We rent trucks to warehouses with very tight racking, and they come back battered. We need an automatic forklift for narrow aisles that a person can also stand on and drive. It has to take a 1,000 kg pallet, load centre 500 mm from the fork face, from the left, from the right or from straight ahead, without the truck turning in the aisle. Pallets are 1,200 wide and 1,000 deep, taken from the wide side. There's 1,650 mm clear between the stored loads, the floor guide rails are 1,605 mm apart and 120 mm high, and the top beam is at 5.4 m. We'd build about 120 a year.

It must pass a 3.4 m doorway with the mast down, be under 3.4 m long when it's parked empty, and weigh no more than 6 t because of some of the floors. Give me 7 km/h, about 0.25 m/s lifting a full pallet, and five hours' work on a charge, averaging about 3 kW. Customers' chargers are 48 V. Indoors, dry, flat concrete. It has to meet ISO 3691-4 as a driverless truck and ISO 6055 for whatever protects the driver's head, and the forks must hang on ISO 2328 class 2 hooks so that customers can swap them.

Pitch it mid-price: cost matters, but a truck standing idle costs us more, so a fitter should be able to change whatever wears on site with hand tools. We're a steel fabrication shop with some machining. Nothing much over two metres goes on our mill, and there's no money for expensive dedicated tooling.

**Design reasoning**

**What the aisle demands**

The load cases are 1,000 kg at three places: stowed across the truck, reached into a rack, and straight ahead. The fork face must reach 825 mm from the aisle's centre, or the pallet stands out in the aisle.

A counterbalanced truck has to turn in the aisle, which the brief rules out. Telescopic forks reach both sides but can't take a pallet from ahead. I choose a head that traverses across the front of the mast, with forks that swing 180 degrees on it.

The head travels 1,300 mm, so its pivot reaches 650 mm to each side. The fork face is 180 mm from the pivot: 650 + 180 = 830 mm. If the traverse follows 650 × cos(turn) during a swing, the pallet's outer corner comes √(530² + 600²) = 801 mm from the centre. The swing needs 1,602 mm and leaves 24 mm a side.

**Getting to 5.4 m through a 3.4 m door**

Two mast stages at the door's limit would have rails of about 3.25 m. With the overlap and carriage height used here they lift about 4.8 m, which is too little. Three stages with 2,840 mm rails stand 3,002 mm high over the screw heads. The main stroke of 1,910 mm counts twice and the free lift adds 2,050 mm, which puts the blade's top at 6.0 m.

The rails are rolled I sections, 150 x 80, bought cut and notched because they are too long for our mill. Each stage steps 50 mm forward and inward.

Two plungers of 55 mm raise the middle stage. About 2.3 t hangs on the inner stage at double travel, and the middle stage weighs about 0.47 t: (2 × 2,320 + 465) × 9.81 = 50 kN. Over 2 × 2,376 mm² that is 105 bar, against a 160 bar relief. Each main chain carries 2,320 × 9.81 / 2 = 11.4 kN against 66.7 kN breaking load.

Two 50 mm plungers give the free lift. Each needs about 1,820 × 9.81 = 17.9 kN and gives 31 kN.

**Holding a load out sideways**

At full reach the load is 650 + 180 + 500 = 1,330 mm off centre, a roll of 13 kN·m, or about 16.5 with the head and forks. Four side rollers on the carriage, 570 mm apart in height, take 16.5 / 0.57 = 29 kN. Shims behind their yokes take up wear.

The stages resist the roll with ties 150 mm high: solid 40 mm bars on the fixed stage's upper part, 75 x 6 hollow sections on the middle one, 20 mm bars on the inner one. Plate crosses brace them where the stages overlap.

With the forks ahead, the mast pulls forward on the body. About 26 kN·m over the 0.76 m between foot pins and brackets is 34 kN, which two ribs on the front wall share between the battery roof and the floor slab.

For tipping, I take the truck's centre of mass as 800 mm behind the load wheels. On a level floor, with the load ahead, its righting moment is then about three times the overturning one.

**The traversing, swinging head**

Four rollers run in the frame's channels and four on a tray. With the load ahead, it alone puts 9.81 × 1.58 / 0.69 = 22 kN on the channel rollers at each level, shared by two. An upright shaft with a pinion at each end meshes with two racks, so the head can't rock. Eccentric studs set the play and the mesh.

The traverse drive gives 5 kN. Speeding up the head, forks and load, 1,460 kg, at 0.5 m/s² on a 1 degree tilt takes 1,460 × (0.5 + 0.17) = 1.0 kN, before friction.

The king pin is 42CrMo4, 80 mm at its upper bearing. The load's 9.81 × 0.68 = 6.7 kN·m gives 133 MPa there. Two tapered bearings 478 mm apart take 14 kN each from the side, and the lower one also carries the load's weight.

A second hydraulic motor turns the forks through an 11:21 chain drive, with 1,050 N·m. Starting a full pallet in half a second, on a 1 degree tilt, needs about 470. The traverse's 150 mm/s holds a coordinated swing to 13 degrees a second at its middle.

**Wheels, driver and battery**

One 382 mm drive wheel steers. Rolling drag of 2 % is 6.4 t × 9.81 × 0.02 = 1.3 kN, or 240 N·m at the wheel; the drive gives 530. Steering at standstill needs about 20 kN × 0.7 × 35 mm = 490 N·m for a short time, within the 900 N·m peak. A sprung castor carries 24 mm × 185 N/mm = 4.4 kN and leaves the rest to the drive wheel.

In front, four 145 mm wheels stand in pairs in rockers, so that both wheels of a pair carry.

The driver stands behind the battery. The battery lies across the body to save length, and rolls out sideways on six rollers. Lead-acid suits us better than lithium because its 700 kg sits where the truck needs weight. 48 V × 400 Ah is 19.2 kWh; five hours at 3 kW take 15.

**What we make and what we buy**

At 120 a year nearly everything is plate, bar and sheet, cut, bent and welded. Legs and floor slab are 90 mm S355, which also serves as ballast. Seats that need accuracy are finished after welding, among them the slewing ring's seat, the shaft's bearing seats and the pivot housing. The welded chassis is 2.27 m long; if the mill won't take it, the ring's seat needs a portable facing machine. The dash is vacuum-formed ABS, which needs only a simple tool.

We buy cylinders, motors, bearings, rollers, chains, valves, electronics and forged forks. We make the small valve driver board.

**Power, oil and seeing people**

The battery feeds two inverters through a 640 A plug, a 425 A fuse and a contactor. Steering is fed ahead of the contactor, so the truck still steers while it stops.

The pump's 39 L/min over both main plungers gives 137 mm/s, or 274 mm/s at the forks. Hoses and the head's cable pass over three pulleys on the mast, lie in the tray, and follow the head in an energy chain of 75 mm radius.

Five safety scanners look ahead, astern and along both flanks.

**Building and servicing it**

The chassis comes first, then wheels, drive, tank and electrics. The mast is nested from the foot end, stood in its shoes, pinned and bolted. The head rolls in from the end of its frame before the racks and end plates go on. Forks, guard, battery and covers follow.

For service, the load-wheel rockers come out once their set screws, stop screws and pins are drawn. Two more set screws then free one of a rocker's plates, and with it off both wheels slide from their axles. Mast roller hubs have puller threads, and the chain anchors take up 40 mm.

**Check against the brief**

The model below doesn't yet have the thicker mast web, the thinner end buffers and the larger battery asked for here. The web and the drive wheel's way out hold up its release.

- Payload 1,000 kg at 500 mm: the lift chains hold 66.7 / 11.4 = 5.9 times their load, where ISO 3691-1 asks 5. The king pin's 133 MPa is a fifth of its yield if quenched and tempered, but fatigue at its fillet and the strength of the ties and side rollers have yet to be worked out. Strength is missed in the mast rails' webs; stability to be tested on a tilting platform.
- Left, right and ahead in 1,650 mm: met on paper, with 5 mm of spare reach and 24 mm a side in the swing. Wandering 2.5 mm between the guide rails, and skewed, the truck loses 3.7 mm at the pivot and 5 mm at the swinging corner. The 1.3 mm of reach left won't cover a welded frame's errors: the 15 mm end buffers must be thinner. The mast may sway about 24 mm at full height, so loaded swings belong low down. The computer, which reads fork height and lift pressure, locks them out above 2 m. Sway grows at least as fast as height, so there it is at most 24 × 2 / 6 = 8 mm; it has yet to be measured.
- Guide rails: met, 1,600 mm over the rollers in 1,605, and 42 to 87 mm up on rails 120 high.
- Top beam: met, 6.0 m against 5.4.
- Doorway: met, 3.00 m of 3.4. Length: met when parked, 3,065 mm of 3,400 with the forks across; with the forks ahead it is 3,925 mm.
- Mass: specified at 5.1 t; the pieces add up nearer 5.4 t. Both are under 6 t, but it must be weighed. With its pallet it puts 6.4 t on the floor; the buyer has to say whether the 6 t includes the load.
- Speed: 8 km/h by gearing, to be tested.
- Lifting speed: 0.27 m/s by pump flow, to be tested. 105 bar already takes 6.8 kW of oil power from a 7.5 kW motor, and a load reached out at the top needs about 147 bar at the pump, or 9.6 kW: the motor's short-time rating has to cover that, or the motor must be larger.
- Five hours at 48 V: met with a new battery, at 78 % discharge where lead-acid allows 80. Worn to 80 % of its capacity, it lasts 19.2 × 0.8 × 0.8 / 3 = 4.1 hours: missed, so it needs about 490 Ah.
- ISO 3691-4: to be tested. Only the drive wheel brakes; with half its load as grip and the pallet stowed across, a stop takes about 2.5 m, because braking takes weight off that wheel. A front scanner with a 4 m field would start 1.73 m behind the pallet's front edge and leave 2.27 m. With the pallet ahead, the fork tips stand 70 mm beyond it, 2.38 m from the scanner, and the drive wheel carries about a quarter less, so the stop grows to 2.5 / 0.75 = 3.3 m. If the brake takes half a second to bite, the truck runs another 1.1 m at 8 km/h, and the scanner must see 2.38 + 3.3 + 1.1 = 6.8 m. Ours sees 9 m; the two rear ones are the same type, so that one spare fits all three.
- ISO 6055: to be tested. I expect the guard to sink about 120 mm from 1.94 m of headroom.
- ISO 2328 class 2 hooks: met, the carrier being 407 mm high and 76 mm above the blades' undersides.
- Site repair: missed in part. A load-wheel rocker comes out with hand tools, and its axles are a sliding fit held by set screws; with pressed ones the fitter would have to swap the whole rocker. How the drive wheel gets out past the skirt, 35 mm off the floor, isn't shown and must be settled before release. Mast rollers need the stages drawn apart with a hoist. To ask the buyer: is a hoist on site acceptable? Price: not costed.

The gravest fault, and one trade-off: a rail's web may reach about 250 MPa under a side pad, and a person has to plug the truck in to charge. At 355 / 250 = 1.4 against yield, under a raised load, that web is too thin: the mast section needs a thicker one, sized for fatigue, which alters the stages' 50 mm steps.

design.py (build123d, millimetres) builds the pieces and their assembly, and ends with product, the parts list, where each made piece names the folder of its shop programs. Its other words: bodies: what moves as one, the first standing still; joins: how the copies of a body hold; joints: a tree, each at 0 in the pose drawn; stops: copies that meet at the end of a range; couples: gears, screws, belts and cables; rolls: how it runs on the floor; springs: their two ends; cables: drawn only; order: each copy with the way it comes from, and how far; show: about six seconds of the product at work; along: threaded on before the wire is fixed; carries: the load of its use; yearly: how many are made in a year; spec: the ratings, loads, sizes and flows of such a product; drives: what moves each axis; tools: tool points with their payload; tolerances: datums, sizes and fits that matter, by piece. Part 1 of 6:

FILE: design.py
"""Three-way narrow-aisle forklift for 1,000 kg, driven by hand or automatically.

x is forward, y across and z up; x = 0 lies between the tandem load wheels. "Near" is the -y side, "far" the +y side.
Plates keep the truck's coordinates within their own plane, so that mating holes share one list.
"""

import math

from build123d import *


UP, DOWN, FORE, AFT, FAR, NEAR = (0, 0, 1), (0, 0, -1), (1, 0, 0), (-1, 0, 0), (0, 1, 0), (0, -1, 0)
SIDES = (-1, 1)
PITCH = {4: 0.7, 6: 1, 8: 1.25, 10: 1.5, 12: 1.75, 16: 2, 20: 2.5}  # ISO 261 coarse threads
FREE = {4: 4.5, 6: 6.6, 8: 9, 10: 11, 12: 13.5, 16: 17.5, 20: 22}  # ISO 273 clearance holes
FINE = 1.5  # pitch of ports, roller studs and panel nuts
MODULE, BACKLASH = 4, 0.2
THROUGH = 3000  # longer than any piece
VENT_D = 6  # in a hollow section that is welded shut

# ---- Base
CLEARANCE, LEG_T = 35, 90
LEG_TOP = CLEARANCE + LEG_T
BODY_Y, BASE_Y, NOSE_X = 570, 750, 240
LEG_REAR_X, LEG_REAR_Y, LEG_KNEE_X = -1400, 680, -720
SLAB_FRONT_X, BELLY_T = -800, 10
LOAD_WHEEL_D, LOAD_WHEEL_W, TANDEM_X, TRACK_Y = 145, 100, 75, 660
WHEEL_SLOT_L, WHEEL_SLOT_W, AXLE_D, AXLE_Z = 304, 130, 25, LOAD_WHEEL_D / 2
ROCKER_L, ROCKER_H, ROCKER_T, ROCKER_GAP, ROCKER_JOURNAL = 284, 70, 12, 104, 22  # each pair of load wheels shares its load in a rocker
AXLE_SEAT, AXLE_END, AXLE_END_FIT, ROCKER_SCREW_L = AXLE_D - 0.01, 22, -0.04, 12  # g6 in the wheel's bearings; the ends slide in the plates, where set screws hold them
ROCKER_STOP_X, ROCKER_STOP_D, ROCKER_SWING = 118, 24, 2.9
AXLE_SCREW_YS = [TRACK_Y + s * (WHEEL_SLOT_W + BASE_Y - BODY_Y) / 4 for s in SIDES]
GUIDE_D, GUIDE_H, FRONT_GUIDE_X, REAR_GUIDE_X = 100, 45, 242, -1690
EAR_Z, EAR_T, EAR_R, NOTCH_X, NOTCH_Y = 95, 20, 42, 189, 696
GUIDE_FLANGE_L, GUIDE_FLANGE_H, GUIDE_FLANGE_T = 130, 80, 15
GUIDE_SCREWS = [(REAR_GUIDE_X + s * 47, EAR_Z + EAR_T / 2) for s in SIDES]

# ---- Body
BODY_FRONT_X, REAR_X, SKIRT_CORNER, SKIRT_TOP, WALL_T = -985, -1985, 135, 330, 15
INSIDE_Y, SHEET_T, SHEET_R = BODY_Y - WALL_T, 3, 4
BULKHEAD_X, CENTRE_WALL_Y, HOOD_Z = -1385, -30, 1290
BAY_REAR_X, BAY_FRONT_X = BULKHEAD_X + WALL_T, BODY_FRONT_X - WALL_T
BAY_X, BAY_L = (BAY_REAR_X + BAY_FRONT_X) / 2, BAY_FRONT_X - BAY_REAR_X
BATTERY_L, BATTERY_W, BATTERY_H, BATTERY_Z = 1035, 353, 784, 335  # DIN 43531 C tray
BATTERY_STOP_T, BATTERY_STOP_Z, BATTERY_STOP_H, ROOF_Z, ROOF_T = 12, 280, 90, 1150, 12
ROOF_TOP = ROOF_Z + ROOF_T
BATTERY_STOP_Y = (BATTERY_L + BATTERY_STOP_T + 1) / 2
BED_Z, BED_RAIL_T, BED_RAIL_H, BED_ROLLER_D, BED_AXLE_D, BED_YS = 270, 12, 55, 50, 12, range(-450, 451, 180)  # the battery's roller bed
BED_AXLE_Z, STRIP_T, STRIP_H, STRIP_L, STRIP_Z, STRIP_LEAD = BATTERY_Z - BED_ROLLER_D / 2, 6, 50, 1010, 380, 60  # the strips leave the tray 2.5 a side
COVER_LINE = [(BODY_FRONT_X, 1335), (-1050, 1380), (-1455, 1388), (-1765, 1312)]
COVER_REAR_X, CAP_Y, DOOR_X, DOOR_Y, CORNER_T = COVER_LINE[-1][0], 502, -1960, 365, 6
ENTRY_POST_T, ENTRY_POST_TOE, WALL_RIB_D, VENT_Z = 10, 50, 60, 1125
BAY_VENT_ZS, BAY_VENT_L, BAY_VENT_W, BAY_VENT_GRID = (535, 955), 105, 16, (118, 22, 3, 17)  # 830 cm2 in and out, for charging to EN 62485-3
ROOF_Y = BODY_Y - 10
COVER_SCREW_Z = (430, 1190)
COVER_SCREW_X = (BODY_FRONT_X - WALL_T / 2, BULKHEAD_X + WALL_T / 2, -1715)
DOOR_SCREW_Y = (CENTRE_WALL_Y + WALL_T / 2, 325)
HOOD_SCREWS = [(-1880, DOOR_SCREW_Y[0]), (-1470, DOOR_SCREW_Y[0]), (COVER_SCREW_X[1], 535)]
DASH_Y, DASH_TOP, DASH_H, DASH_T, DASH_R, DASH_DRAFT = 498, 1358, 58, 4.5, 20, 5
DASH_SCREWS = [(x, s * 466) for s in SIDES for x in (-1345, -1030)]
FLOOR_T, MAT_T, PEDAL_AT = 25, 5, (-1500, -300)

# ---- Drive and steering
DRIVE_X, DRIVE_Y, DRIVE_WHEEL_D, DRIVE_WHEEL_W = -1700, 260, 382, 142
DRIVE_AXLE_Z, DECK_Z, DECK_T, RING_SEAT_D, RING_SEAT_H = DRIVE_WHEEL_D / 2, 520, 25, 310, 2  # the slewing ring's seat, at DECK_Z, is faced on the welded chassis
DECK_TOP = DECK_Z - RING_SEAT_H + DECK_T
RING_BORE, RING_D, RING_H, RING_STEP, RING_INNER_R, RING_OUTER_R, RING_SCREWS = 230, 370, 38, 6, 135, 168, 6
DECK_BORE, GEAR_BORE, PILOT_H, STEER_PILOT = 240, 310, 4, 60  # the pilots that set the steering mesh
STEER_TEETH, STEER_PINION_TEETH, STEER_GEAR_T, STEER_PINION_W, STEER_ANGLE, STEER_SHAFT_D = 100, 18, 20, 26, -45, 25
STEER_GEAR_Z = DECK_Z - RING_STEP - RING_H - STEER_GEAR_T
STEER_PINION_Z = STEER_GEAR_Z + (STEER_GEAR_T - STEER_PINION_W) / 2
STEER_CENTRES = MODULE * (STEER_TEETH + STEER_PINION_TEETH) / 2
STEER_X = DRIVE_X + STEER_CENTRES * math.cos(math.radians(STEER_ANGLE))
STEER_Y = DRIVE_Y + STEER_CENTRES * math.sin(math.radians(STEER_ANGLE))
STEER_SCREWS = [(a * 50, b * 50) for a in SIDES for b in SIDES]
WHEEL_BOLT_R, WHEEL_BOLTS, WHEEL_FACE, WHEEL_WEB, TRACTION_MOTOR_H = 60, 5, 20, 25, 380
CASTOR_X, CASTOR_Y, CASTOR_TRAIL, CASTOR_D, CASTOR_W, CASTOR_GAP = -1660, -320, 45, 180, 76, 80
CASTOR_TOP, CASTOR_SCREWS = SKIRT_TOP - FLOOR_T, [(a * 70, b * 135) for a in SIDES for b in SIDES]
CASTOR_AXLE, CASTOR_UP, CASTOR_DOWN = CASTOR_D / 2 - CASTOR_TOP, 8, 10
SPRING_WIRE, SPRING_D, SPRING_L, SPRING_FREE, SPRING_TURNS, SPRING_SEAT = 12, 68, 135, 159, 6.5, -45  # 185 N/mm: the castor carries 4.4 kN, the drive wheel the rest

# ---- Hydraulics and electrics
PUMP_AT, PUMP_AXIS_Y = (-1790, 1080), 100
PUMP_SCREWS = [(a * 90, b * 112) for a in SIDES for b in SIDES]
TANK_D, TANK_W, TANK_H, TANK_WALL, TANK_R, TANK_END_T, TANK_BACK_T, GASKET_T = 140, 400, 740, 4, 6, 12, 6, 2  # 39 L, of which the cylinders draw 13.2
TANK_X, TANK_Y, TANK_Z, TANK_PORT_Y, TANK_PIPE_L, TANK_PIPE_H = BODY_FRONT_X + TANK_BACK_T + TANK_D / 2, 150, 600, 150, 700, 70
TANK_THREAD, TANK_PITCH, TANK_STUD, PORT_THREAD, PORT_STUD = 33, 2, 18, 18, 12  # ports and stud ends to ISO 9974
TANK_SCREWS, TANK_COVER_SCREWS = [(a * 215, b * 300) for b in SIDES for a in SIDES], [(s * 57, y) for s in SIDES for y in (-180, -60, 60, 180)]
LEVER_X, LEVER_Y, LEVER_PITCH, LEVER_PIVOT_Z, LEVER_SWING, LEVER_D = -1080, -280, 60, 1280, 18, 10
LEVER_SEAT_Z, LEVER_STEM, LEVER_BEND_R, KNOB_THREAD, LEVER_SLOT_L = 1355, 30, 30, 15, 88
LEVERS = ((0, 90), (10, 110), (23, 145))  # lean and length above the bend
LEVER_YS = [LEVER_Y + k * LEVER_PITCH for k in (-1, 0, 1)]
VALVE_SCREWS = [(a * 35, b * 110) for a in SIDES for b in SIDES]
TRAVEL_LEVER_AT, STOP_AT, KEY_AT, DISPLAY_AT, STEERING_AT = (LEVER_X, -105), (-1290, -400), (-1290, -320), (-1280, -150), (-1560, 300)
REAR_STOP_AT, BEACON_AT = (-1800, 430), (-1880, 150)
PANEL_T, PANEL_Y, PANEL_Z, UNIT_FLANGE = 10, (20, 530), (580, 1090), 8
PANEL_SCREWS = [(y, z) for y in (35, 335) for z in (597, 1075)]
UNITS = {  # width, height, depth
    "Inverter": (165, 230, 85), "Steering controller": (110, 150, 50), "Contactor": (70, 110, 80), "Fuse": (60, 120, 40), "Branch fuse": (64, 110, 40),
    "Converter": (100, 150, 45),
    "Safety relay": (80, 110, 75), "Battery plug": (100, 150, 75), "Computer": (150, 200, 60), "Pedal": (110, 150, 25), "Height encoder": (80, 130, 70),
    "Safety scanner": (100, 140, 120), "Side scanner": (100, 140, 80), "Navigation scanner": (100, 140, 110), "Head valve": (120, 150, 70)}
STUDS = {"Inverter": 5, "Steering controller": 5, "Contactor": 2, "Fuse": 2, "Branch fuse": 4, "Converter": 4, "Safety relay": 2, "Computer": 6}
PANEL_UNITS = {"Inverter": [(435, 710), (435, 960)], "Steering controller": [(275, 690)], "Contactor": [(290, 850)], "Fuse": [(290, 990)],
               "Branch fuse": [(205, 850)], "Converter": [(110, 975)], "Safety relay": [(205, 985)]}
PLUG_AT, COMPUTER_AT, BOARD_AT, ENCODERS_AT = (-350, 1180), (-1285, -345), (-1280, -165), [(-525, 180), (-610, -180)]  # the carriage's encoder, then the inner stage's
FRONT_SCANNER_AT, SCANNER_SET_BACK, SCANNER_SHELF_Z, SCANNER_SHELF_D, WINDOW_Z, WINDOW_H, WINDOW_Y, WINDOW_REACH = (-440, 0), 52, 275, 80, 155, 30, 200, 60
SIDE_SCANNER_AT = (-850, 590)  # on each leg, in the dark corner between body and mast
BOARD_L, BOARD_W, BOARD_T, SPACER_H = 140, 100, 1.6, 12
BOARD_SCREWS = [(a * 64, b * 44) for a in SIDES for b in SIDES]
TERMINALS = {"Supply": (-50, -42), "Interlock": (-36, -42), "CAN": (-22, -42), "Lamps": (-44, 42), **{f"Coil {k + 1}": (62, 12 * k - 30) for k in range(6)}}
BATTERY_WAY, SUCTION_WAY, PRESSURE_WAY, SIGNAL_WAY = (-480, 1099, 50), (100, 1240, 50), (165, 1200, 40), (230, 1255, 40)  # in the bulkhead: place and diameter
MAST_WAY, TANK_WAY, RETURN_WAY, SCANNER_WAY = (-435, 1230, 90), (TANK_Y + TANK_PORT_Y, 1238, 50), (TANK_Y - TANK_PORT_Y, 1240, 40), (60, 160, 20)  # in the front wall
MAIN_WAY, PEDAL_WAY, CASTOR_WAY, DECK_WAY = (-1445, 1160, 50), (-1440, 600, 20), (-1440, 245, 20), (-1440, 535, 25)  # in the centre wall and the deck
GROMMET_LIP, DASH_WASHER_T, PIN_SCREW_L = 3, 1.6, 30

# ---- Overhead guard
POST_L, POST_W, POST_STEP, POST_STEP_Z, POST_LEAN, POST_X, POST_Y, POST_TOP = 70, 40, 15, 1950, 3, -1150, 525, 2255
GUARD_FOOT_W, GUARD_FOOT_T, GUARD_RAIL_T, GUARD_Y = 60, 50, 12, POST_Y + POST_W / 2
GUARD_SCREWS = [(BAY_X + dx, s * POST_Y) for s in SIDES for dx in (-160, 160)]  # close to both walls of the battery bay
GUARD_RAIL = [(-1860, 2268, 8), (-1540, 2278, 200), (-1236, 2205), (-1228, 2150), (-1172, 2150), (-1176, 2275, 10), (-1235, 2342, 15), (-1860, 2326, 8)]
BROW_AT, BROW_W, BROW_T, BROW_TILT, GUARD_BAR_AT = (-1210, 2305), 80, 8, 48, (-1828, 2298)
SLAT_XS, SLAT_Z, SLAT_W, SLAT_H, STRINGER_YS, STRINGER_T = (-1370, -1520, -1670), 2305, 30, 20, (-200, 200), 8
LIDAR_AT, LIDAR_PLATE_T = (-1445, 430), 8

# ---- Mast: three stages of I rails, each one step forward and inward of the last
RAIL_D, RAIL_W, FLANGE_T, WEB_T, RAIL_L, NOTCH_L, NOTCH_R, ROLLER_END = 150, 80, 20, 15, 2840, 125, 10, 57
STEP, OUTER_X, OUTER_Y = 50, -625, 505
STAGES = [(OUTER_X + k * STEP, OUTER_Y - k * STEP, z) for k, z in enumerate((60, 105, 110))]  # middle of the rail, and its foot
(MIDDLE_X, MIDDLE_Y, MIDDLE_Z), (INNER_X, INNER_Y, INNER_Z) = STAGES[1:]
OUTER_REAR, OUTER_FRONT, OUTER_EDGE = OUTER_X - RAIL_D / 2, OUTER_X + RAIL_D / 2, OUTER_Y + RAIL_W / 2
MIDDLE_REAR, MIDDLE_FRONT, MIDDLE_TOP = MIDDLE_X - RAIL_D / 2, MIDDLE_X + RAIL_D / 2, MIDDLE_Z + RAIL_L
INNER_REAR, INNER_FRONT, INNER_TOP = INNER_X - RAIL_D / 2, INNER_X + RAIL_D / 2, INNER_Z + RAIL_L
WEB_GAP, MAST_ROLLER_D, MAST_ROLLER_W, STUB_D, STUB_COLLAR = STEP - WEB_T, 109.5, 28, 40, 4
PULLER_HOLES = [(s * 27.5, 0) for s in SIDES]  # M8 in each roller's hub
TIE_H, FOOT_TIE_T, FOOT_TIE_R, OUTER_TIE_X, MIDDLE_TIE_X, OUTER_TIE_T, INNER_TIE_T = 150, 12, 20, -820, -750, 40, 20
MIDDLE_TIE_D, MIDDLE_TIE_WALL, OUTER_LEG_W, MIDDLE_LEG_W, MIDDLE_LEG_EDGE = 75, 6, 60, 40, MIDDLE_Y + 5  # closed ties on solid legs carry the roll of a load that is reached out
FOOT_TIE_Z, OUTER_TIE_ZS, MIDDLE_TIE_ZS, HEAD_TIE_Z, INNER_TIE_ZS = 150, (2085, 2725), (120, 860, 2100), MIDDLE_TOP - TIE_H - 8, (140, 900, 2135, 2800)
BRACE_W, BRACE_H, BRACE_T, BRACE_END = 620, 680, 8, 80  # where the stages overlap at full lift
CENTRE_BAR_D, CENTRE_BAR_W, CENTRE_PLATE_W = 40, 100, 300
BEAM_X, BOX_Y, BOX_FRONT_X, SEAT_Z, SHELF_Z, SHELF_REAR_X, PLATE_T, HEAVY_T = -785, 620, -555, 875, 1050, -880, 20, 25
BRACKET_Y, BRACKET_Z, BRACKET_BOLT_Y = 550, (SEAT_Z + SHELF_Z) / 2, 595  # the bolts stand outside the body, where a driver reaches them
BRACKET_BOLTS = [(BRACKET_BOLT_Y, BRACKET_Z + dz) for dz in (-60, -20, 20, 60)]
CROWN_Z, CROWN_REAR_X, CROWN_Y, GUIDE_PLATE_Z = 2875, -925, 615, 2740
SHOE_X, SHOE_Y, SHOE_L, SHOE_H, SHOE_T, TRUNNION_Z, TRUNNION_D, FOOT_T = -600, 605, 145, 165, 60, 205, 50, 25
HEAD_PLATE_T, HEAD_PLATE_Z = 35, MIDDLE_TOP + 2  # it seats on the two faced blocks alone
HEAD_BLOCK_W, HEAD_BLOCK_H, HEAD_TAP = 140, 170, 38
HEAD_BLOCK_SCREWS = [(x, s * (HEAD_BLOCK_W / 2 - 22)) for x in (-22, -66) for s in SIDES]  # class 10.9, tightened to 500 N m: 150 kN each
HEAD_BLOCK_Y = MIDDLE_LEG_EDGE - HEAD_BLOCK_W / 2
HEAD_SCREWS = [(MIDDLE_REAR + x, s * HEAD_BLOCK_Y + y) for s in SIDES for x, y in HEAD_BLOCK_SCREWS]
CHAIN_D, SHEAVE_R, SHEAVE_W, SHEAVE_X, SHEAVE_Y, SHEAVE_Z = 15, 70, 31, -720, 380, 2545
SHEAVE_BEARING, SHAFT_BEARING = (35, 72, 27), (40, 80, 18)  # 3207; 6208 and NU 208
OUTER_LUG_Z, INNER_LUG_Z, CARRIAGE_LUG_Z, LUG_W, LUG_REACH = 2200, 250, 380, 50, 30
ANCHOR_H, ANCHOR_STUD, ANCHOR_RISE, STAGE_STOP_AT, STAGE_STOP_GAP = 50, 100, 48, (-470, 420), 10  # each anchor takes up 40
ANCHOR_TOP = PLATE_T + ANCHOR_RISE + ANCHOR_H
HOSE_R, HOSE_PULLEY_W, HOSE_AXLE_D, HOSE_AXLE_Y, HOSE_COLLAR, HOSE_PLAY = 70, 68, 25, 632, 5, 1.2
HOSE_D, LIFT_HOSE_D, HEAD_CABLE_D, HOSE_BEND_R = 12, 16, 8, 50  # hoses to SAE 100R17: DN6 bends at 50, DN10 at 65 when it runs over a pulley
HOSE_Y = HOSE_AXLE_Y + HOSE_COLLAR + (HOSE_PLAY + HOSE_PULLEY_W) / 2
LINES = ((HOSE_D, -24.5), (HOSE_D, -9.5), (HEAD_CABLE_D, 5.5), (LIFT_HOSE_D, 22.5))  # what runs over the pulleys, and how far out from their middle
UPPER_PULLEY, LOWER_PULLEY_Z, RAM_PULLEY_Z, HOSE_CLAMP_Z = (-590, 2470), 360, 1960, 2110
PAD_H, PAD_Y, PAD_SCREW_Z, PULLEY_BRACKET_T, PULLEY_BRACKET_H = 130, 477, 50, 10, 60
LAMP_X, LAMP_Y, LAMP_Z, LAMP_D, LAMP_ARM_Z, LAMP_ARM_D, LAMP_ARM_R = -810, 525, 2375, 110, 2260, 12, 25
LAMP_ARM_H, LAMP_THREAD = LAMP_Z - LAMP_ARM_Z - LAMP_D / 2 + 5, 28
WASHER_D, WASHER_T = 44, 4

# ---- Cylinders: bought plungers in barrels of one size, with a vented piston as guide and stop
MAIN_ROD_D, FREE_ROD_D, BARREL_D, BARREL_BORE, BASE_H, PISTON_H, GLAND_H = 55, 50, 70, 60, 35, 20, 40
GLAND_D, CYLINDER_HEAD_H, ROD_TAP, BASE_STUD, PORT_D = 80, 65, 34, 44, 28
DEAD_LENGTH = BASE_H + PISTON_H + GLAND_H
MAIN_STROKE, MAIN_Y, MAIN_Z, MAIN_PORT = 1910, 560, SEAT_Z + PLATE_T, Pos(55, 0, 220) * Rot(0, 90, 0)
FREE_STROKE, FREE_X, FREE_Y, FREE_Z, FREE_PORT, FREE_DRAWN = 1050, -370, 460, 465, Pos(32, 0, 18) * Rot(0, 90, 0), 25
COLLAR_Z, COLLAR_EDGE_Y, TAB_SCREW, RAM_TOP, FREE_SHEAVE_Z = FREE_Z + FREE_STROKE + DEAD_LENGTH - CYLINDER_HEAD_H - PLATE_T, 414, (-428, 392), 1708, 1828
CHEEK_T, CHEEK_GAP = 12, 33
CHEEK_X = (CHEEK_GAP + CHEEK_T) / 2
HOSE_X = FREE_X - CHEEK_X

# ---- Traverse frame
FRAME_X, FRAME_Y, FRAME_Z, FRAME_TOP = -305, 750, 250, 975
FRAME_MID = (FRAME_Z + FRAME_TOP) / 2
CHANNEL_W, CHANNEL_H, CHANNEL_WALL, TRAY_X, TRAY_Z, TRAY_H, TRAY_W, TRAY_WALL = 103, 55, 20, -270, 535, 215, 75, 15
POST_Z, POST_H, FRAME_POST_W, END_PLATE_T, END_SCREW_ZS = FRAME_Z + CHANNEL_H, FRAME_TOP - FRAME_Z - 2 * CHANNEL_H, 60, 15, (360, FRAME_MID, 865)
FRAME_POST_X = (FRAME_X + TRAY_X) / 2
FREE_LIFT, CARRIAGE_REAR, CARRIAGE_STOP_Z = 2 * (FREE_STROKE - FREE_DRAWN), INNER_X - 45, INNER_TIE_ZS[0] + TIE_H + 2 * FREE_DRAWN + 12
CARRIAGE_Y, CARRIAGE_Z, CARRIAGE_FOOT_Z, CARRIAGE_ROLLER_ZS, CARRIAGE_STOP_D = INNER_Y - WEB_T / 2 - WEB_GAP, 215, 155, (185, 755), 22  # lowered fully, its bar stays 15 over the front scanner's plane
SIDE_ROLLER_D, SIDE_ROLLER_W, SIDE_ROLLER_ZS, SIDE_PIN_D, SIDE_PIN_SEAT, SIDE_PIN_L = 80, 60, (285, 855), 25, 24.98, 100  # they take the roll of a load that is reached out
SIDE_ROLLER_Y, YOKE_W, YOKE_H, YOKE_BACK, STRUT_SIZE = INNER_Y - (WEB_T + SIDE_ROLLER_D + 1) / 2, 102, 50, 67, 40
SHIM_T, YOKE_ROOM, YOKE_SCREW_X, YOKE_SEAT_T, STRUT_ARM_W = 3, 2, 41, 25, 30  # 0 to 6 of shims behind each yoke set the carriage's side play
YOKE_SEAT_Y = SIDE_ROLLER_Y - YOKE_BACK - SHIM_T
SHIELD_Y, SHIELD_TOP_Y, SHIELD_H, SHIELD_T, SHIELD_LEAN = 370, 300, 160, 6, 30
TRAY_STRIP_W, TRAY_STRIP_T = 20, 2
RACK_X, RACK_SIZE, RACK_L, RACK_SCREW_X, RACK_SCREW_YS = -240, 40, 1490, -229, (-650, -390, -130, 130, 390, 650)
RACK_PIN_YS = (-480, 0, 480)
RACK_PITCH_X, RACK_GAPS = RACK_X + RACK_SIZE - MODULE, range(-110, 8)
TRAY_ROWS, TRAY_RUN_X, UNION_Y, CONNECTOR_Y, UNION_L = (1, 2, 0), -222, -540, -320, 110  # the rows of the two hoses and of the cable
TRAY_WAYS, WAY_D = [(-HOSE_Y - out, 566 + 27 * row) for (_, out), row in zip(LINES, TRAY_ROWS)], 22
UNION_FOOT, UNIONS = TRAY_RUN_X - TRAY_X - TRAY_WALL, [(y, z) for y, (_, z) in zip((UNION_Y, UNION_Y, CONNECTOR_Y), TRAY_WAYS)]
LINK_W, LINK_H, LOOP_X, LOOP_Y, LOOP_R, FIXED_END_Y, FIXED_END_L, MOVING_END_L, END_BAR = 50, 24, -227, 660, 75, -62, 45, 28, 12  # the energy chain
LOOP_Z, CHAIN_ARM_T = TRAY_Z + TRAY_WALL + LINK_H / 2 + LOOP_R, 8
CHAIN_ARM_Z, MOVING_END_Y = LOOP_Z + LOOP_R - LINK_H / 2 - END_BAR - CHAIN_ARM_T, LOOP_Y - MOVING_END_L / 2
FIXED_END_SCREWS = [(FIXED_END_Y + s * 12, LOOP_Z - LOOP_R + (LINK_H + END_BAR) / 2) for s in SIDES]
MOVING_END_SCREWS = [(LOOP_X + s * 15, MOVING_END_Y) for s in SIDES]
BUFFER_X, BUFFER_D, BUFFER_T = -168, 50, 15

# ---- Turret head, about its own middle plane
HEAD_Y, TRAVERSE, HEAD_W, HEAD_T = 650, 1300, 200, 15
HEAD_IN, HEAD_BACK_X, HEAD_FRONT_X, HEAD_Z, HEAD_TOP = HEAD_W / 2 - HEAD_T, -118, 145, 225, 1060
LID_LINE, LID_SCREWS, COVER_T = [(-215, 1037), (-20, 1037), (60, HEAD_TOP), (HEAD_FRONT_X - 1, HEAD_TOP)], [(-150, 1037), (105, HEAD_TOP)], 2
HOOD_TOP, HOOD_X, ARM_X, ARM_TOP, ARM_COVER_Z = 1061, 222, 342, 784, 650
ARM_HOOD_SCREWS = [(400, 0), (565, 0)]
ARM_SCREWS, VALVE_COVER_SCREWS, VALVE_COVER_X, ARM_FRONT_TOP = [(172, 730), (172, 1000), (440, 730)], [(172, 270), (172, 600)], 270, 555
HEAD_DECK_Z, HEAD_DECK_T, ROLLER_D, ROLLER_W, ROLLER_NECK, ROLLER_STUD, ROLLER_Y = FRAME_TOP + 5, 25, 62.5, 29, 6, 24, 55
ROLLER_COLLAR, ROLLER_THROW, ROLLER_NUT_H = 32, 2.5, 13  # the eccentric collars set the play on the tray and the depth of both meshes
ROLLER_SEAT_Y, BOSS_L, BOSS_W, BOSS_R, BOSS_NUT_ROOM, BOSS_FOOT_T = ROLLER_Y + ROLLER_THROW, 75, 55, 26, 30, 30
TRAY_ROLLER_ZS = (TRAY_Z - ROLLER_D / 2 - 0.1, TRAY_Z + TRAY_H + ROLLER_D / 2 + 0.1)
PINION_TEETH, MOTOR_GEAR_TEETH, GEAR_W, HUB_D, HUB_H, SHAFT_D, CROSS_PIN_D, HUB_SCREW_Z = 20, 36, 38, 60, 36, 40, 12, 56
KEY_W, KEY_H, KEY_L, KEY_SEAT = 12, 8, 63, 5  # keys to DIN 6885
SHAFT_X, PINION_BORE = RACK_PITCH_X + MODULE * PINION_TEETH / 2, SHAFT_D + 0.03
PINION_Z = FRAME_TOP - CHANNEL_H - RACK_SIZE
SHAFT_BODY_D, PINION_BOSS_H, PINION_WAY_D, BEARING_PLATE_X = 48, 4, 92, -218  # each pinion stands right beside its bearing
BEARING_TOP, SHAFT_END = PINION_Z - PINION_BOSS_H - FRAME_MID, PINION_Z + GEAR_W + HUB_H - FRAME_MID  # from the middle of the shaft
TRAVERSE_MOTOR_X = SHAFT_X + MODULE * (PINION_TEETH + MOTOR_GEAR_TEETH) / 2
MOTOR_PILOT, MOTOR_SCREW_Y, MOTOR_SHAFT_D, MOTOR_SHOULDER, MOTOR_PLATE_L = 82.5, 53.2, 32, 30, 145  # SAE A two-bolt flange
MOTOR_SEAT = MOTOR_PILOT + 0.05  # bored with the shaft's bearing seats, on the welded head
MOTOR_PLATE_X = HEAD_BACK_X + HEAD_T - TRAVERSE_MOTOR_X
CLAMP_HOLE_D, DECK_CLAMP_HOLES, BEAM_CLAMP_HOLES = 8, [(-105, s * 60) for s in SIDES], [(x, s * 60) for x in (-300, -90) for s in SIDES]  # for the mill
PIVOT_X, BEAM_Z, BEAM_T, HEAD_VALVE_Z, HEAD_WAY_Y = 690, 690, 80, 450, -70
CHAIN_PITCH, SMALL_TEETH, LARGE_TEETH, CHAIN_CENTRES, SPROCKET_T = 25.4, 11, 21, 506, 15  # ISO 606 16B-1, 56 links
TURN_MOTOR_X, TURN_MOTOR_Z = PIVOT_X - CHAIN_CENTRES, 725
HOUSING_D, HOUSING_BORE, HOUSING_Z, HOUSING_TOP, SPROCKET_SCREW_R, SPROCKET_SCREWS = 150, 100, 150, 661, 64, 6
NECK_D, NECK_H = 145, 20  # at both ends, for the mill's jaws; ISO 606 allows this sprocket a hub of 145.8
SPROCKET_PINS, SPROCKET_PIN_D = [(0, s * SPROCKET_SCREW_R) for s in SIDES], 10
PIVOT_BEARING, TOP_BEARING, BEARING_RECESS = (70, 110, 25), (80, 110, 20), 5  # bearings 32014 and 32916
CUP_SEAT = PIVOT_BEARING[1] - 0.03  # N7, finished when the housing is welded and stress-relieved
KING_D, KING_BODY_D, KING_FILLET, KING_RING_H, KING_THREAD, KING_TIP_Z, NUT_H, NUT_D = 100, 76, 6, 8, 65, 108, 35, 90  # lock nut thread to ISO 2982
TURN_STOP_X, TURN_STOP_Z, TURN_STOP_L, TURN_STOP_W, WING_Y, WING_W, TURN_SCREW_L = 118, 627.5, 45, 30, -90, 40, 90  # the stops of the rotation

# ---- Fork carrier and forks to ISO 2328 class 2A, about the pivot
CARRIER_W, CARRIER_Z, CARRIER_H, CARRIER_T, CARRIER_FACE, LIP_W, LIP_H = 780, 170, 407, 25, -140, 16, 13
LIP_FLANK, LATCH_NOTCH_W, LATCH_NOSE_D = 20, 16, 14
LIP_ROOT = LIP_W + LIP_H * math.tan(math.radians(LIP_FLANK))
CARRIER_TOP, CARRIER_BACK = CARRIER_Z + CARRIER_H, CARRIER_FACE + CARRIER_T
CARRIER_PAD_ZS, CARRIER_PAD_T, CARRIER_SCREW_X, CARRIER_STOPS = (340, 530), 50, 22, [(s * 370, 535) for s in SIDES]
FORK_L, FORK_W, FORK_T, FORK_Z, FORK_TOP, FORK_X, HEEL_R, THROAT_R = 1070, 122, 40, CARRIER_Z - 76, 640, 175, 45, 30
FORK_TAPER, FORK_TIP_T, FORK_TIP_R, LATCH_PITCH, LATCH_Y, LATCH_D, LATCH_THREAD, LATCH_LIFT = 620, 12, 45, 53, 12, 8, 16, 10  # the forks latch 260 to 684 wide
CARRIER_CLAMP_HOLES = [(s * FORK_X, z) for s in SIDES for z in (230, 515)]  # for the mill, behind the forks
PALLET_SENSOR_Z, SENSOR_THREAD, SENSOR_DEPTH, SENSOR_L, BEAM_HOLE_D = 205, 18, 12, 42, 10
HOOK_W, HOOK_D, HOOK_H, HOOK_TOE = 70, 32, 30, 12


# ======================================================================== sketches and features

def sketch(plane, *corners):
    """A polygon on that plane; a corner (u, v, r) is rounded."""
    if sum(a[0] * b[1] - b[0] * a[1] for a, b in zip(corners, corners[1:] + corners[:1])) < 0:
        corners = corners[::-1]
    face = Face(Wire.make_polygon([c[:2] for c in corners]))
    for u, v, radius in (c for c in corners if len(c) == 3):
        face = face.fillet_2d(radius, [face.vertices().sort_by_distance((u, v))[0]])
    return plane * face


def plan(*corners):
    return sketch(Plane.XY, *corners)


def side(*corners):
    return sketch(Plane.XZ, *corners)


def front(*corners):
    return sketch(Plane.YZ, *corners)


def rect(u0, u1, v0, v1, radius=None):
    return [(u, v, radius) if radius else (u, v) for u, v in ((u0, v0), (u1, v0), (u1, v1), (u0, v1))]


def across(corners, k):
    """The corners, and after them their mirror image in coordinate k."""
    return [*corners, *(tuple(-v if i == k else v for i, v in enumerate(c)) for c in corners[::-1])]


def beside(line, distance):
    """The line moved so far to its left."""
    normals = [(Vector(b) - Vector(a)).normalized().rotate(Axis.Z, 90) for a, b in zip(line, line[1:])]
    moves = [(m + n) / (1 + m.dot(n)) * distance for m, n in zip(normals[:1] + normals, normals + normals[-1:])]
    return [(p[0] + move.X, p[1] + move.Y) for p, move in zip(line, moves)]


def bent(line, thickness, radius):
    """The corners of a bent sheet's section. The line is one face, and the metal lies to its left."""
    other = beside(line, thickness)
    lefts = [(Vector(b) - Vector(a)).cross(Vector(c) - Vector(b)).Z > 0 for a, b, c in zip(line, line[1:], line[2:])]
    one = [line[0], *((*p, radius + thickness * left) for p, left in zip(line[1:], lefts)), line[-1]]
    two = [other[0], *((*p, radius + thickness * (not left)) for p, left in zip(other[1:], lefts)), other[-1]]
    return one + two[::-1]


def polar(radius, degrees):
    return radius * math.cos(math.radians(degrees)), radius * math.sin(math.radians(degrees))


def circle_of(radius, count):
    return [polar(radius, 360 * k / count) for k in range(count)]


def about(centre, points):
    return [(centre[0] + u, centre[1] + v) for u, v in points]


def facing(way, *points):
    """A place at each point, its z along way."""
    return [Location(Plane(p, z_dir=way)) for p in points]


def block(x0, x1, y0, y1, z0, z1, mode=Mode.ADD):
    with Locations((x0, y0, z0)):
        Box(x1 - x0, y1 - y0, z1 - z0, align=Align.MIN, mode=mode)


def disc(places, d, start, end, mode=Mode.ADD):
    """A cylinder from start to end along z of each place."""
    with Locations(*[at * Pos(0, 0, (start + end) / 2) for at in places]):
        Cylinder(d / 2, end - start, mode=mode)


def holes(plane, points, d):
    disc([plane.location * Pos(*p) for p in points], d, -THROUGH, THROUGH, Mode.SUBTRACT)


def drilled(places, d, depth):
    """Blind holes with a drill's point; z of each place points out of the metal."""
    disc(places, d, -depth, 0, Mode.SUBTRACT)
    with Locations(*[at * Pos(0, 0, -depth) * Rot(180, 0, 0) for at in places]):
        Cone(d / 2, 0, d / 2 / math.tan(math.radians(59)), align=(Align.CENTER, Align.CENTER, Align.MIN), mode=Mode.SUBTRACT)


def tapped(places, d, depth, pitch=None):
    pitch = pitch or PITCH[d]
    drilled(places, core(d, pitch), depth + 3 * pitch)
    disc(places, d, -depth, 0, Mode.SUBTRACT)


def core(d, pitch):
    """The tap drill."""
    return math.ceil(round((d - pitch) * 10, 1) - 0.5 * (d == 12)) / 10


def hexagon(flats, start, end, mode=Mode.ADD):
    extrude(sketch(Plane.XY.offset(start), *circle_of(flats / math.sqrt(3), 6)), end - start, mode=mode)


def tube_section(plane, width, height, wall):
    return sketch(plane, *rect(-width / 2, width / 2, -height / 2, height / 2, 2 * wall)) - sketch(
        plane, *rect(wall - width / 2, width / 2 - wall, wall - height / 2, height / 2 - wall, wall))


def toothed(tooth, count):
    """A wheel's outline from one tooth: rows of three (radius, degrees) points, each an arc."""
    return Face(Wire([Edge.make_three_point_arc(*(polar(r, a + 360 * k / count) for r, a in arc)) for k in range(count) for arc in tooth]))


def gear(teeth):
    """Involute spur gear of 20 degrees, with a tooth on +x."""
    pitch = MODULE * teeth / 2
    base, root, tip = pitch * math.cos(math.radians(20)), pitch - 1.25 * MODULE, pitch + MODULE

    def half(radius):
        involute = [math.tan(a) - a for a in (math.radians(20), math.acos(min(base / radius, 1)))]
        return math.degrees((math.pi * MODULE - 2 * BACKLASH) / 4 / pitch + involute[0] - involute[1])

    def fillet_at(height, gap):
        """A point of the root's fillet, as the hob leaves it."""
        return root + height, 180 / teeth - math.degrees(gap / (root + height))

    flank = [(r, half(r)) for r in (tip, pitch, root + 3)]
    foot = [fillet_at(2, 2.1 + 6 / teeth), fillet_at(1, 1.86 + 4.3 / teeth), fillet_at(0.2, 1.4), fillet_at(0, 0.7)]
    falling = [flank, [flank[-1], *foot[:2]], foot[1:]]
    rising = [[(r, -a) for r, a in arc[::-1]] for arc in falling[::-1]]
    return toothed([*rising, [(tip, -half(tip)), (tip, 0), flank[0]], *falling, [foot[-1], (root, 180 / teeth), (root, 360 / teeth - foot[-1][1])]], teeth)


def sprocket_radius(teeth):
    return CHAIN_PITCH / 2 / math.sin(math.pi / teeth)


def sprocket(teeth):
    """ISO 606 sprocket for rollers of 15.88."""
    pitch, seat, step = sprocket_radius(teeth), 8.1, 360 / teeth

    def seen(along, round_it):
        return math.hypot(pitch + along, round_it), math.degrees(math.atan2(round_it, pitch + along))

    (r0, a0), (r1, a1), r2, a2 = seen(*polar(seat, 115)), seen(0.8, 8.9), pitch + 6.2, math.degrees(math.asin(10.9 / (pitch + 6.2)))
    return toothed([[(r2, -a2), (r1, -a1), (r0, -a0)], [(r0, -a0), (pitch - seat, 0), (r0, a0)], [(r0, a0), (r1, a1), (r2, a2)],
                    [(r2, a2), (r2, step / 2), (r2, step - a2)]], teeth)


def keyed_bore(d, width, depth):
    """A bore with a DIN 6885 keyway on +x."""
    Hole(d / 2)
    block(0, d / 2 + depth, -width / 2, width / 2, -100, 100, Mode.SUBTRACT)


def unit_holes(name, centre=(0, 0)):
    """The fixing holes of a bought box: two, or four in a wide one."""
    width, height, _ = UNITS[name]
    return about(centre, [(u, s * (height / 2 - 8)) for u in ((-60, 60) if width > 160 else (0,)) for s in SIDES])


def unit_studs(name):
    width, height, depth = UNITS[name]
    return [Pos((k - (STUDS[name] - 1) / 2) * (width - 16) / STUDS[name], height / 2 - 34, depth) for k in range(STUDS[name])]


HERE = [Pos()]
NUT_SCREW = Rot(0, 0, 45) * Pos(KING_THREAD / 2 + 12, 0, -20) * Rot(0, 90, 0)
SKIRT_LINE = across([(BODY_FRONT_X, BODY_Y), (REAR_X + SKIRT_CORNER, BODY_Y), (REAR_X, BODY_Y - SKIRT_CORNER)], 1)
CORNER_LINE = [(-1690, BODY_Y - SHEET_T), (COVER_REAR_X, BODY_Y - SHEET_T), (DOOR_X + SHEET_T, DOOR_Y + 10), (DOOR_X + SHEET_T, 300)]
ENTRY_LINE = [(COVER_REAR_X - ENTRY_POST_TOE, SHEET_T - BODY_Y + ENTRY_POST_TOE), *[(x, -y) for x, y in CORNER_LINE[1::-1]]]
CHAMFERS = [Pos(REAR_X + SKIRT_CORNER / 2, s * (BODY_Y - SKIRT_CORNER / 2)) * Rot(0, 0, 135 * s) * Pos(-WALL_T, 0) for s in SIDES]  # inside the skirt's corners, x outward
GEAR_CLAMP_HOLES = [polar(RING_OUTER_R + 4, a) for a in (30, 150, 210, 330)]  # for the mill


# ======================================================================== base and body

def make_far_leg():
    with BuildPart() as leg:
        axle = AXLE_Z - CLEARANCE
        extrude(plan((LEG_REAR_X, BODY_Y), (NOSE_X, BODY_Y), (NOSE_X, NOTCH_Y), (NOTCH_X, NOTCH_Y, 10), (NOTCH_X, BASE_Y), (LEG_KNEE_X, BASE_Y, 500),
                     (LEG_REAR_X, LEG_REAR_Y, 15)), LEG_T)
        extrude(plan(*rect(-WHEEL_SLOT_L / 2, WHEEL_SLOT_L / 2, TRACK_Y - WHEEL_SLOT_W / 2, TRACK_Y + WHEEL_SLOT_W / 2, 6)), LEG_T, mode=Mode.SUBTRACT)
        holes(Plane.XZ, [(0, axle)], AXLE_D)
        disc(facing(FAR, (-ROCKER_STOP_X, 0, axle)), 12, BODY_Y, TRACK_Y, Mode.SUBTRACT)
        disc([Pos(0, y) for y in AXLE_SCREW_YS], 8, 0, axle, Mode.SUBTRACT)
        tapped([Pos(*SIDE_SCANNER_AT, LEG_T) * Rot(0, 0, 90) * Pos(*p) for p in unit_holes("Side scanner")], 6, 12)
    return leg.part


def make_near_leg():
    with BuildPart() as leg:
        add(mirror(make_far_leg(), Plane.XZ, mode=Mode.PRIVATE))
    return leg.part


def make_floor_slab():
    with BuildPart() as slab:
        extrude(plan(*across([(LEG_REAR_X, INSIDE_Y), (BODY_FRONT_X + 3, INSIDE_Y, 3), (BODY_FRONT_X + 3, BODY_Y), (SLAB_FRONT_X, BODY_Y)], 1)), LEG_T)
    return slab.part


def make_front_bar():
    with BuildPart() as bar:
        extrude(side(*rect(-LEG_T, 0, 0, LEG_T)), BODY_Y, both=True)
    return bar.part


def make_belly_plate():
    with BuildPart() as plate:
        extrude(plan(*rect(SLAB_FRONT_X, NOSE_X - LEG_T, -BODY_Y, BODY_Y)), BELLY_T)
        holes(Plane.XY, [p for at in ENCODERS_AT for p in unit_holes("Height encoder", at)] + unit_holes("Safety scanner", FRONT_SCANNER_AT), 6)
    return plate.part


def make_skirt():
    with BuildPart() as skirt:
        extrude(plan(*bent(SKIRT_LINE, WALL_T, 25)), SKIRT_TOP - CLEARANCE)
        holes(Plane.XZ, about((0, -CLEARANCE), GUIDE_SCREWS), 12)
        for s, corner in zip(SIDES, CHAMFERS):  # the rear scanners look out through these windows
            start = [tuple((corner * Pos(x, -WINDOW_REACH * s)).position)[:2] for x in (-30, 45)]
            window = plan(*start, (REAR_X - 30, s * (BODY_Y - SKIRT_CORNER + 15)), (REAR_X - 30, s * WINDOW_Y), (REAR_X + 45, s * WINDOW_Y))
            extrude(Pos(0, 0, WINDOW_Z - CLEARANCE) * window, WINDOW_H, mode=Mode.SUBTRACT)
    return skirt.part


def make_scanner_shelf():
    with BuildPart() as shelf:
        length = UNITS["Safety scanner"][1]
        extrude(plan(*across([(0, length / 2), (-SCANNER_SHELF_D, length / 2, 8)], 1)), BELLY_T)
        holes(Plane.XY, unit_holes("Safety scanner", (-SCANNER_SET_BACK, 0)), 6)
    return shelf.part


def make_stage_stop():  # catches the inner stage when its chains have stretched
    with BuildPart() as stop:
        extrude(plan(*rect(-20, 20, -20, 20)), INNER_Z - STAGE_STOP_GAP - CLEARANCE - BELLY_T)
    return stop.part


def make_guide_ear():
    with BuildPart() as ear:
        x, y = FRONT_GUIDE_X + EAR_R, BASE_Y + EAR_R
        extrude(plan((100, BASE_Y), (NOTCH_X, BASE_Y), (NOTCH_X, NOTCH_Y, 12), (NOSE_X, NOTCH_Y), (x, NOTCH_Y + 15, 25), (x, y, EAR_R), (NOTCH_X, y, 60), (100, BASE_Y + 10)),
                EAR_T / 2, both=True)
        holes(Plane.XY, [(FRONT_GUIDE_X, BASE_Y)], 20)
    return ear.part


def make_guide_flange():
    with BuildPart() as flange:
        extrude(side(*rect(-GUIDE_FLANGE_L / 2, GUIDE_FLANGE_L / 2, -GUIDE_FLANGE_H / 2, GUIDE_FLANGE_H / 2, 8)), GUIDE_FLANGE_T / 2, both=True)
        holes(Plane.XZ, [(x - REAR_GUIDE_X, 0) for x, _ in GUIDE_SCREWS], FREE[12])
    return flange.part


def make_guide_arm():
    with BuildPart() as arm:
        extrude(plan(*across([(24, BODY_Y + GUIDE_FLANGE_T - BASE_Y), (28, 28, 27)], 0)), EAR_T)
        holes(Plane.XY, [(0, 0)], 20)
    return arm.part


def make_guide_rib():
    with BuildPart() as rib:
        root = BODY_Y + GUIDE_FLANGE_T - BASE_Y
        extrude(front((root, 0), (-35, 0), (-35, 8), (root + 30, 28), (root, 28)), 6, both=True)
    return rib.part


def make_load_axle():
    with BuildPart() as axle:
        r, tip, shoulder = AXLE_SEAT / 2, (AXLE_END + AXLE_END_FIT) / 2, ROCKER_GAP / 2
        end = shoulder + ROCKER_T
        revolve(side(*across([(0, end), (tip - 1, end), (tip, end - 1), (tip, shoulder), (r - 0.4, shoulder), (r, shoulder - 0.8)], 1)), Axis.Z)
    return axle.part


def make_rocker_plate():
    with BuildPart() as plate:
        with BuildSketch():
            SlotOverall(ROCKER_L, ROCKER_H)
        extrude(amount=ROCKER_T / 2, both=True)
        holes(Plane.XY, [(0, 0)], AXLE_D)
        holes(Plane.XY, [(s * TANDEM_X, 0) for s in SIDES], AXLE_END)
        holes(Plane.XY, [(s * ROCKER_STOP_X, 0) for s in SIDES], ROCKER_STOP_D)
        screws = facing(NEAR, *[(s * TANDEM_X, 0, 0) for s in SIDES])
        disc(screws, 6, 0, AXLE_END / 2 + ROCKER_SCREW_L, Mode.SUBTRACT)
        disc(screws, FREE[6], AXLE_END / 2 + ROCKER_SCREW_L, ROCKER_H, Mode.SUBTRACT)
    return plate.part


def make_rocker_pin():  # z = 0 is the middle of the rocker
    with BuildPart() as pin:
        r, journal, tip, end = AXLE_D / 2 - 0.02, ROCKER_JOURNAL / 2 - 0.02, ROCKER_GAP / 2 + 0.5, (BASE_Y - BODY_Y) / 2 - 1
        shoulder = tip + ROCKER_T
        revolve(side((0, tip), (journal - 1, tip), (journal, tip + 1), (journal, shoulder), (r - 0.4, shoulder), (r, shoulder + 0.8), (r, end - 1), (r - 1, end), (0, end)), Axis.Z)
        tapped([Pos(0, 0, end)], 6, 12)  # for a puller
    return pin.part


def wall_corners(top):
    return across([(INSIDE_Y, LEG_TOP), (INSIDE_Y, SKIRT_TOP), (BODY_Y - SHEET_T, SKIRT_TOP), *top], 0)


def cover_threads():
    return [at for s in SIDES for at in facing((0, s, 0), *[(WALL_T / 2, s * (BODY_Y - SHEET_T), z) for z in COVER_SCREW_Z])]


def make_front_wall():
    with BuildPart() as wall:
        top, rim = COVER_LINE[0][1] - 6, DASH_TOP - DASH_H - 2
        extrude(front(*wall_corners([(BODY_Y - SHEET_T, top), (CAP_Y, top), (CAP_Y, rim)])), WALL_T)
        for y, z, d in (MAST_WAY, TANK_WAY, RETURN_WAY, SCANNER_WAY):
            holes(Plane.YZ, [(y, z)], d)
        holes(Plane.YZ, about((TANK_Y, TANK_Z), TANK_SCREWS), 10)
        with BuildSketch(Plane.YZ):  # vents for the battery's gas
            with Locations((0, VENT_Z)):
                with GridLocations(110, 0, 5, 1):
                    SlotOverall(80, 16)
        extrude(amount=WALL_T, mode=Mode.SUBTRACT)
        tapped(cover_threads(), 6, 12)
    return wall.part


def make_wall_rib():  # takes the mast bracket's pull to the slab and the battery roof
    with BuildPart() as rib:
        extrude(plan(*rect(0, WALL_RIB_D, -PLATE_T / 2, PLATE_T / 2)), ROOF_TOP - LEG_TOP)
    return rib.part

def make_bulkhead():
    with BuildPart() as wall:
        extrude(front(*wall_corners([(BODY_Y - SHEET_T, HOOD_Z)])), WALL_T)
        for y, z, d in (BATTERY_WAY, SUCTION_WAY, PRESSURE_WAY, SIGNAL_WAY, SCANNER_WAY):
            holes(Plane.YZ, [(y, z)], d)
        block(0, WALL_T, -BODY_Y, BATTERY_WAY[0], BATTERY_WAY[1] - 11, BATTERY_WAY[1] + 11, Mode.SUBTRACT)  # the leads come out with the battery
        holes(Plane.YZ, PANEL_SCREWS, 8)
        holes(Plane.YZ, unit_holes("Battery plug", PLUG_AT), 6)
        tapped(cover_threads() + [Pos(WALL_T / 2, HOOD_SCREWS[2][1], HOOD_Z)], 6, 12)
    return wall.part


def make_centre_wall():
    with BuildPart() as wall:
        rear, door = REAR_X + WALL_T, DOOR_X + SHEET_T
        extrude(side((rear, CLEARANCE), (LEG_REAR_X, CLEARANCE), (LEG_REAR_X, LEG_TOP), (BULKHEAD_X, LEG_TOP), (BULKHEAD_X, HOOD_Z), (door, HOOD_Z),
                     (door, SKIRT_TOP), (rear, SKIRT_TOP)), WALL_T / 2, both=True)
        holes(Plane.XZ, about(PUMP_AT, PUMP_SCREWS), 12)
        for x, z, d in (MAIN_WAY, PEDAL_WAY, CASTOR_WAY):
            holes(Plane.XZ, [(x, z)], d)
        tapped(facing(AFT, *[(door, 0, z) for z in COVER_SCREW_Z]) + [Pos(x, 0, HOOD_Z) for x, _ in HOOD_SCREWS[:2]], 6, 12)
    return wall.part


def floor_corners(gap):
    _, a, b, *_ = beside(SKIRT_LINE, WALL_T + gap)
    return [(BULKHEAD_X - gap, CENTRE_WALL_Y - gap), (BULKHEAD_X - gap, -a[1]), (a[0], -a[1], 26), (b[0], -b[1], 26), (b[0], CENTRE_WALL_Y - gap)]


def make_operator_floor():
    with BuildPart() as floor:
        extrude(plan(*floor_corners(0)), FLOOR_T)
        holes(Plane.XY, about((CASTOR_X, CASTOR_Y), CASTOR_SCREWS), 12)
        tapped([Pos(*p, FLOOR_T) for p in unit_holes("Pedal", PEDAL_AT)], 6, 12)
    return floor.part


def make_floor_mat():
    with BuildPart() as mat:
        extrude(plan(*floor_corners(62)), MAT_T)
        width, height, _ = UNITS["Pedal"]
        extrude(plan(*rect(PEDAL_AT[0] - width / 2 - 3, BULKHEAD_X, PEDAL_AT[1] - height / 2 - 3, PEDAL_AT[1] + height / 2 + 3, 3)), MAT_T, mode=Mode.SUBTRACT)
    return mat.part


def make_hip_pad():
    with BuildPart() as pad:
        extrude(side(*rect(-200, 200, -100, 100, 40)), 20)
    return pad.part


def make_skirt_rim():
    with BuildPart() as rim:
        _, a, b, *_ = beside(SKIRT_LINE, WALL_T)
        start, c, d, _ = beside(CORNER_LINE, 35)
        wall = CENTRE_WALL_Y + WALL_T
        extrude(plan((start[0], a[1]), (*a, 26), (*b, 26), (b[0], wall), (d[0] - 12, wall), (d[0] - 12, d[1] - 12, 40), (*c, 40), start), BELLY_T)
    return rim.part


def make_corner_panel():
    with BuildPart() as panel:
        extrude(plan(*bent(CORNER_LINE, CORNER_T, 8)), (HOOD_Z - SKIRT_TOP) / 2, both=True)
        levels = [z - (HOOD_Z + SKIRT_TOP) / 2 for z in COVER_SCREW_Z]
        holes(Plane.XZ, [(COVER_SCREW_X[2], z) for z in levels], 6)
        holes(Plane.YZ, [(DOOR_SCREW_Y[1], z) for z in levels], 6)
    return panel.part


def make_entry_post():  # leaves the operator 480 to step in
    with BuildPart() as post:
        extrude(plan(*bent(ENTRY_LINE, ENTRY_POST_T, 12)), HOOD_Z - SKIRT_TOP)
        holes(Plane.XZ, [(COVER_SCREW_X[2], z - SKIRT_TOP) for z in COVER_SCREW_Z], 6)
    return post.part


def make_drive_deck():
    with BuildPart() as deck:
        _, a, b, _ = beside(CORNER_LINE, CORNER_T)
        wall = CENTRE_WALL_Y + WALL_T
        extrude(plan((BULKHEAD_X, wall), (BULKHEAD_X, a[1]), (*a, 10), (*b, 10), (b[0], wall)), DECK_T)
        holes(Plane.XY, [(DRIVE_X, DRIVE_Y)], DECK_BORE)
        disc([Pos(DRIVE_X, DRIVE_Y)], RING_SEAT_D, 0, RING_SEAT_H, Mode.SUBTRACT)
        holes(Plane.XY, about((DRIVE_X, DRIVE_Y), circle_of(RING_INNER_R, RING_SCREWS)), FREE[12])
        holes(Plane.XY, [(STEER_X, STEER_Y)], STEER_PILOT)
        holes(Plane.XY, [DECK_WAY[:2]], DECK_WAY[2])
        holes(Plane.XY, about((STEER_X, STEER_Y), STEER_SCREWS), 8)
    return deck.part


def make_battery_floor():
    with BuildPart() as floor:
        extrude(plan(*rect(BAY_REAR_X, BAY_FRONT_X, 1.5 - INSIDE_Y, INSIDE_Y - 1.5)), WALL_T)
    return floor.part


def make_bed_rail():  # the rollers' axles and the stops drop into its notches
    with BuildPart() as rail:
        top, notch, slot = BED_Z + BED_RAIL_H, BED_AXLE_D + 0.2, BATTERY_STOP_T + 1
        with BuildSketch(Plane.YZ):
            add(plan(*rect(1.5 - INSIDE_Y, INSIDE_Y - 1.5, BED_Z, top)))
            with Locations(*[(y, top) for y in BED_YS]):
                SlotOverall(2 * (top - BED_AXLE_Z) + BED_AXLE_D, notch, rotation=90, mode=Mode.SUBTRACT)
            with Locations(*[(s * BATTERY_STOP_Y, top) for s in SIDES]):
                Rectangle(slot, 2 * (top - BATTERY_STOP_Z), mode=Mode.SUBTRACT)
        extrude(amount=BED_RAIL_T / 2, both=True)
    return rail.part


def make_guide_strip():  # its mitred ends lead the battery in
    with BuildPart() as strip:
        lead = STRIP_T * math.tan(math.radians(STRIP_LEAD))
        extrude(plan(*across([(0, STRIP_L / 2), (STRIP_T, STRIP_L / 2 - lead)], 1)), STRIP_H)
    return strip.part


def make_battery_stop():  # lifts out by its hand hole
    with BuildPart() as stop:
        with BuildSketch(Plane.XZ):
            RectangleRounded(BAY_L - 2, BATTERY_STOP_H, 2, align=(Align.CENTER, Align.MIN))
            with Locations((0, BATTERY_STOP_H - 30)):
                SlotOverall(110, 30, mode=Mode.SUBTRACT)
        extrude(amount=BATTERY_STOP_T / 2, both=True)
    return stop.part


def make_battery_roof():
    with BuildPart() as roof:
        extrude(plan(*rect(BAY_REAR_X, BAY_FRONT_X, -ROOF_Y, ROOF_Y)), ROOF_T)
        holes(Plane.XY, GUARD_SCREWS, 16)
        holes(Plane.XY, about((LEVER_X, LEVER_Y), VALVE_SCREWS), 8)
        holes(Plane.XY, unit_holes("Computer", COMPUTER_AT), 6)
        holes(Plane.XY, about(BOARD_AT, BOARD_SCREWS), 4)
    return roof.part


def make_dash_pillar():
    with BuildPart() as pillar:
        height = DASH_TOP - DASH_T - ROOF_TOP
        disc(HERE, 16, 0, height)
        tapped([Pos(0, 0, height)], 6, 14)
    return pillar.part


def make_mast_bracket():
    with BuildPart() as bracket:
        extrude(side((BODY_FRONT_X, 825), (BEAM_X - PLATE_T, 895), (BEAM_X - PLATE_T, SHELF_Z - 12), (BODY_FRONT_X, SHELF_Z - 12)), PLATE_T / 2, both=True)
    return bracket.part


def make_bracket_flange():
    with BuildPart() as flange:
        z = (SHELF_Z - SEAT_Z) / 2 - 5
        extrude(front(*rect(-25, 68, -z, z, 5)), PLATE_T)
        holes(Plane.YZ, about((-BRACKET_Y, -BRACKET_Z), BRACKET_BOLTS), FREE[16])
    return flange.part


def make_mast_shoe():
    with BuildPart() as shoe:
        extrude(side((-SHOE_L / 2, 0), (SHOE_L / 2, 0), (SHOE_L / 2, SHOE_H, 10), (-SHOE_L / 2, SHOE_H, 10)), SHOE_T / 2, both=True)
        holes(Plane.XZ, [(0, TRUNNION_Z - LEG_TOP)], TRUNNION_D)
        disc(HERE, 12, TRUNNION_Z - LEG_TOP, SHOE_H, Mode.SUBTRACT)
        disc(HERE, FREE[12], SHOE_H - 30, SHOE_H, Mode.SUBTRACT)
    return shoe.part


def make_mast_pin():
    with BuildPart() as pin:
        r, length = TRUNNION_D / 2 - 0.03, SHOE_Y + SHOE_T / 2 - OUTER_EDGE - 2
        revolve(side((0, -length), (r - 2, -length), (r, 2 - length), (r, 0), (35, 0), (35, 5), (34, 6), (0, 6)), Axis.Z)
    return pin.part


def make_side_cover():
    with BuildPart() as cover:
        first, *middle, last = COVER_LINE
        extrude(side((BODY_FRONT_X, SKIRT_TOP + 2), first, *[(*p, 40 + SHEET_T) for p in middle], last, (COVER_REAR_X, SKIRT_TOP + 2)), SHEET_T / 2, both=True)
        holes(Plane.XZ, [(x, z) for x in COVER_SCREW_X for z in COVER_SCREW_Z], FREE[6])
    return cover.part


def make_vented_cover():  # the far side, away from the terminals and the operator
    with BuildPart() as cover:
        add(make_side_cover())
        with BuildSketch(Plane.XZ):
            with Locations(*[(BAY_X, z) for z in BAY_VENT_ZS]):
                with GridLocations(*BAY_VENT_GRID):
                    SlotOverall(BAY_VENT_L, BAY_VENT_W)
        extrude(amount=SHEET_T, both=True, mode=Mode.SUBTRACT)
    return cover.part
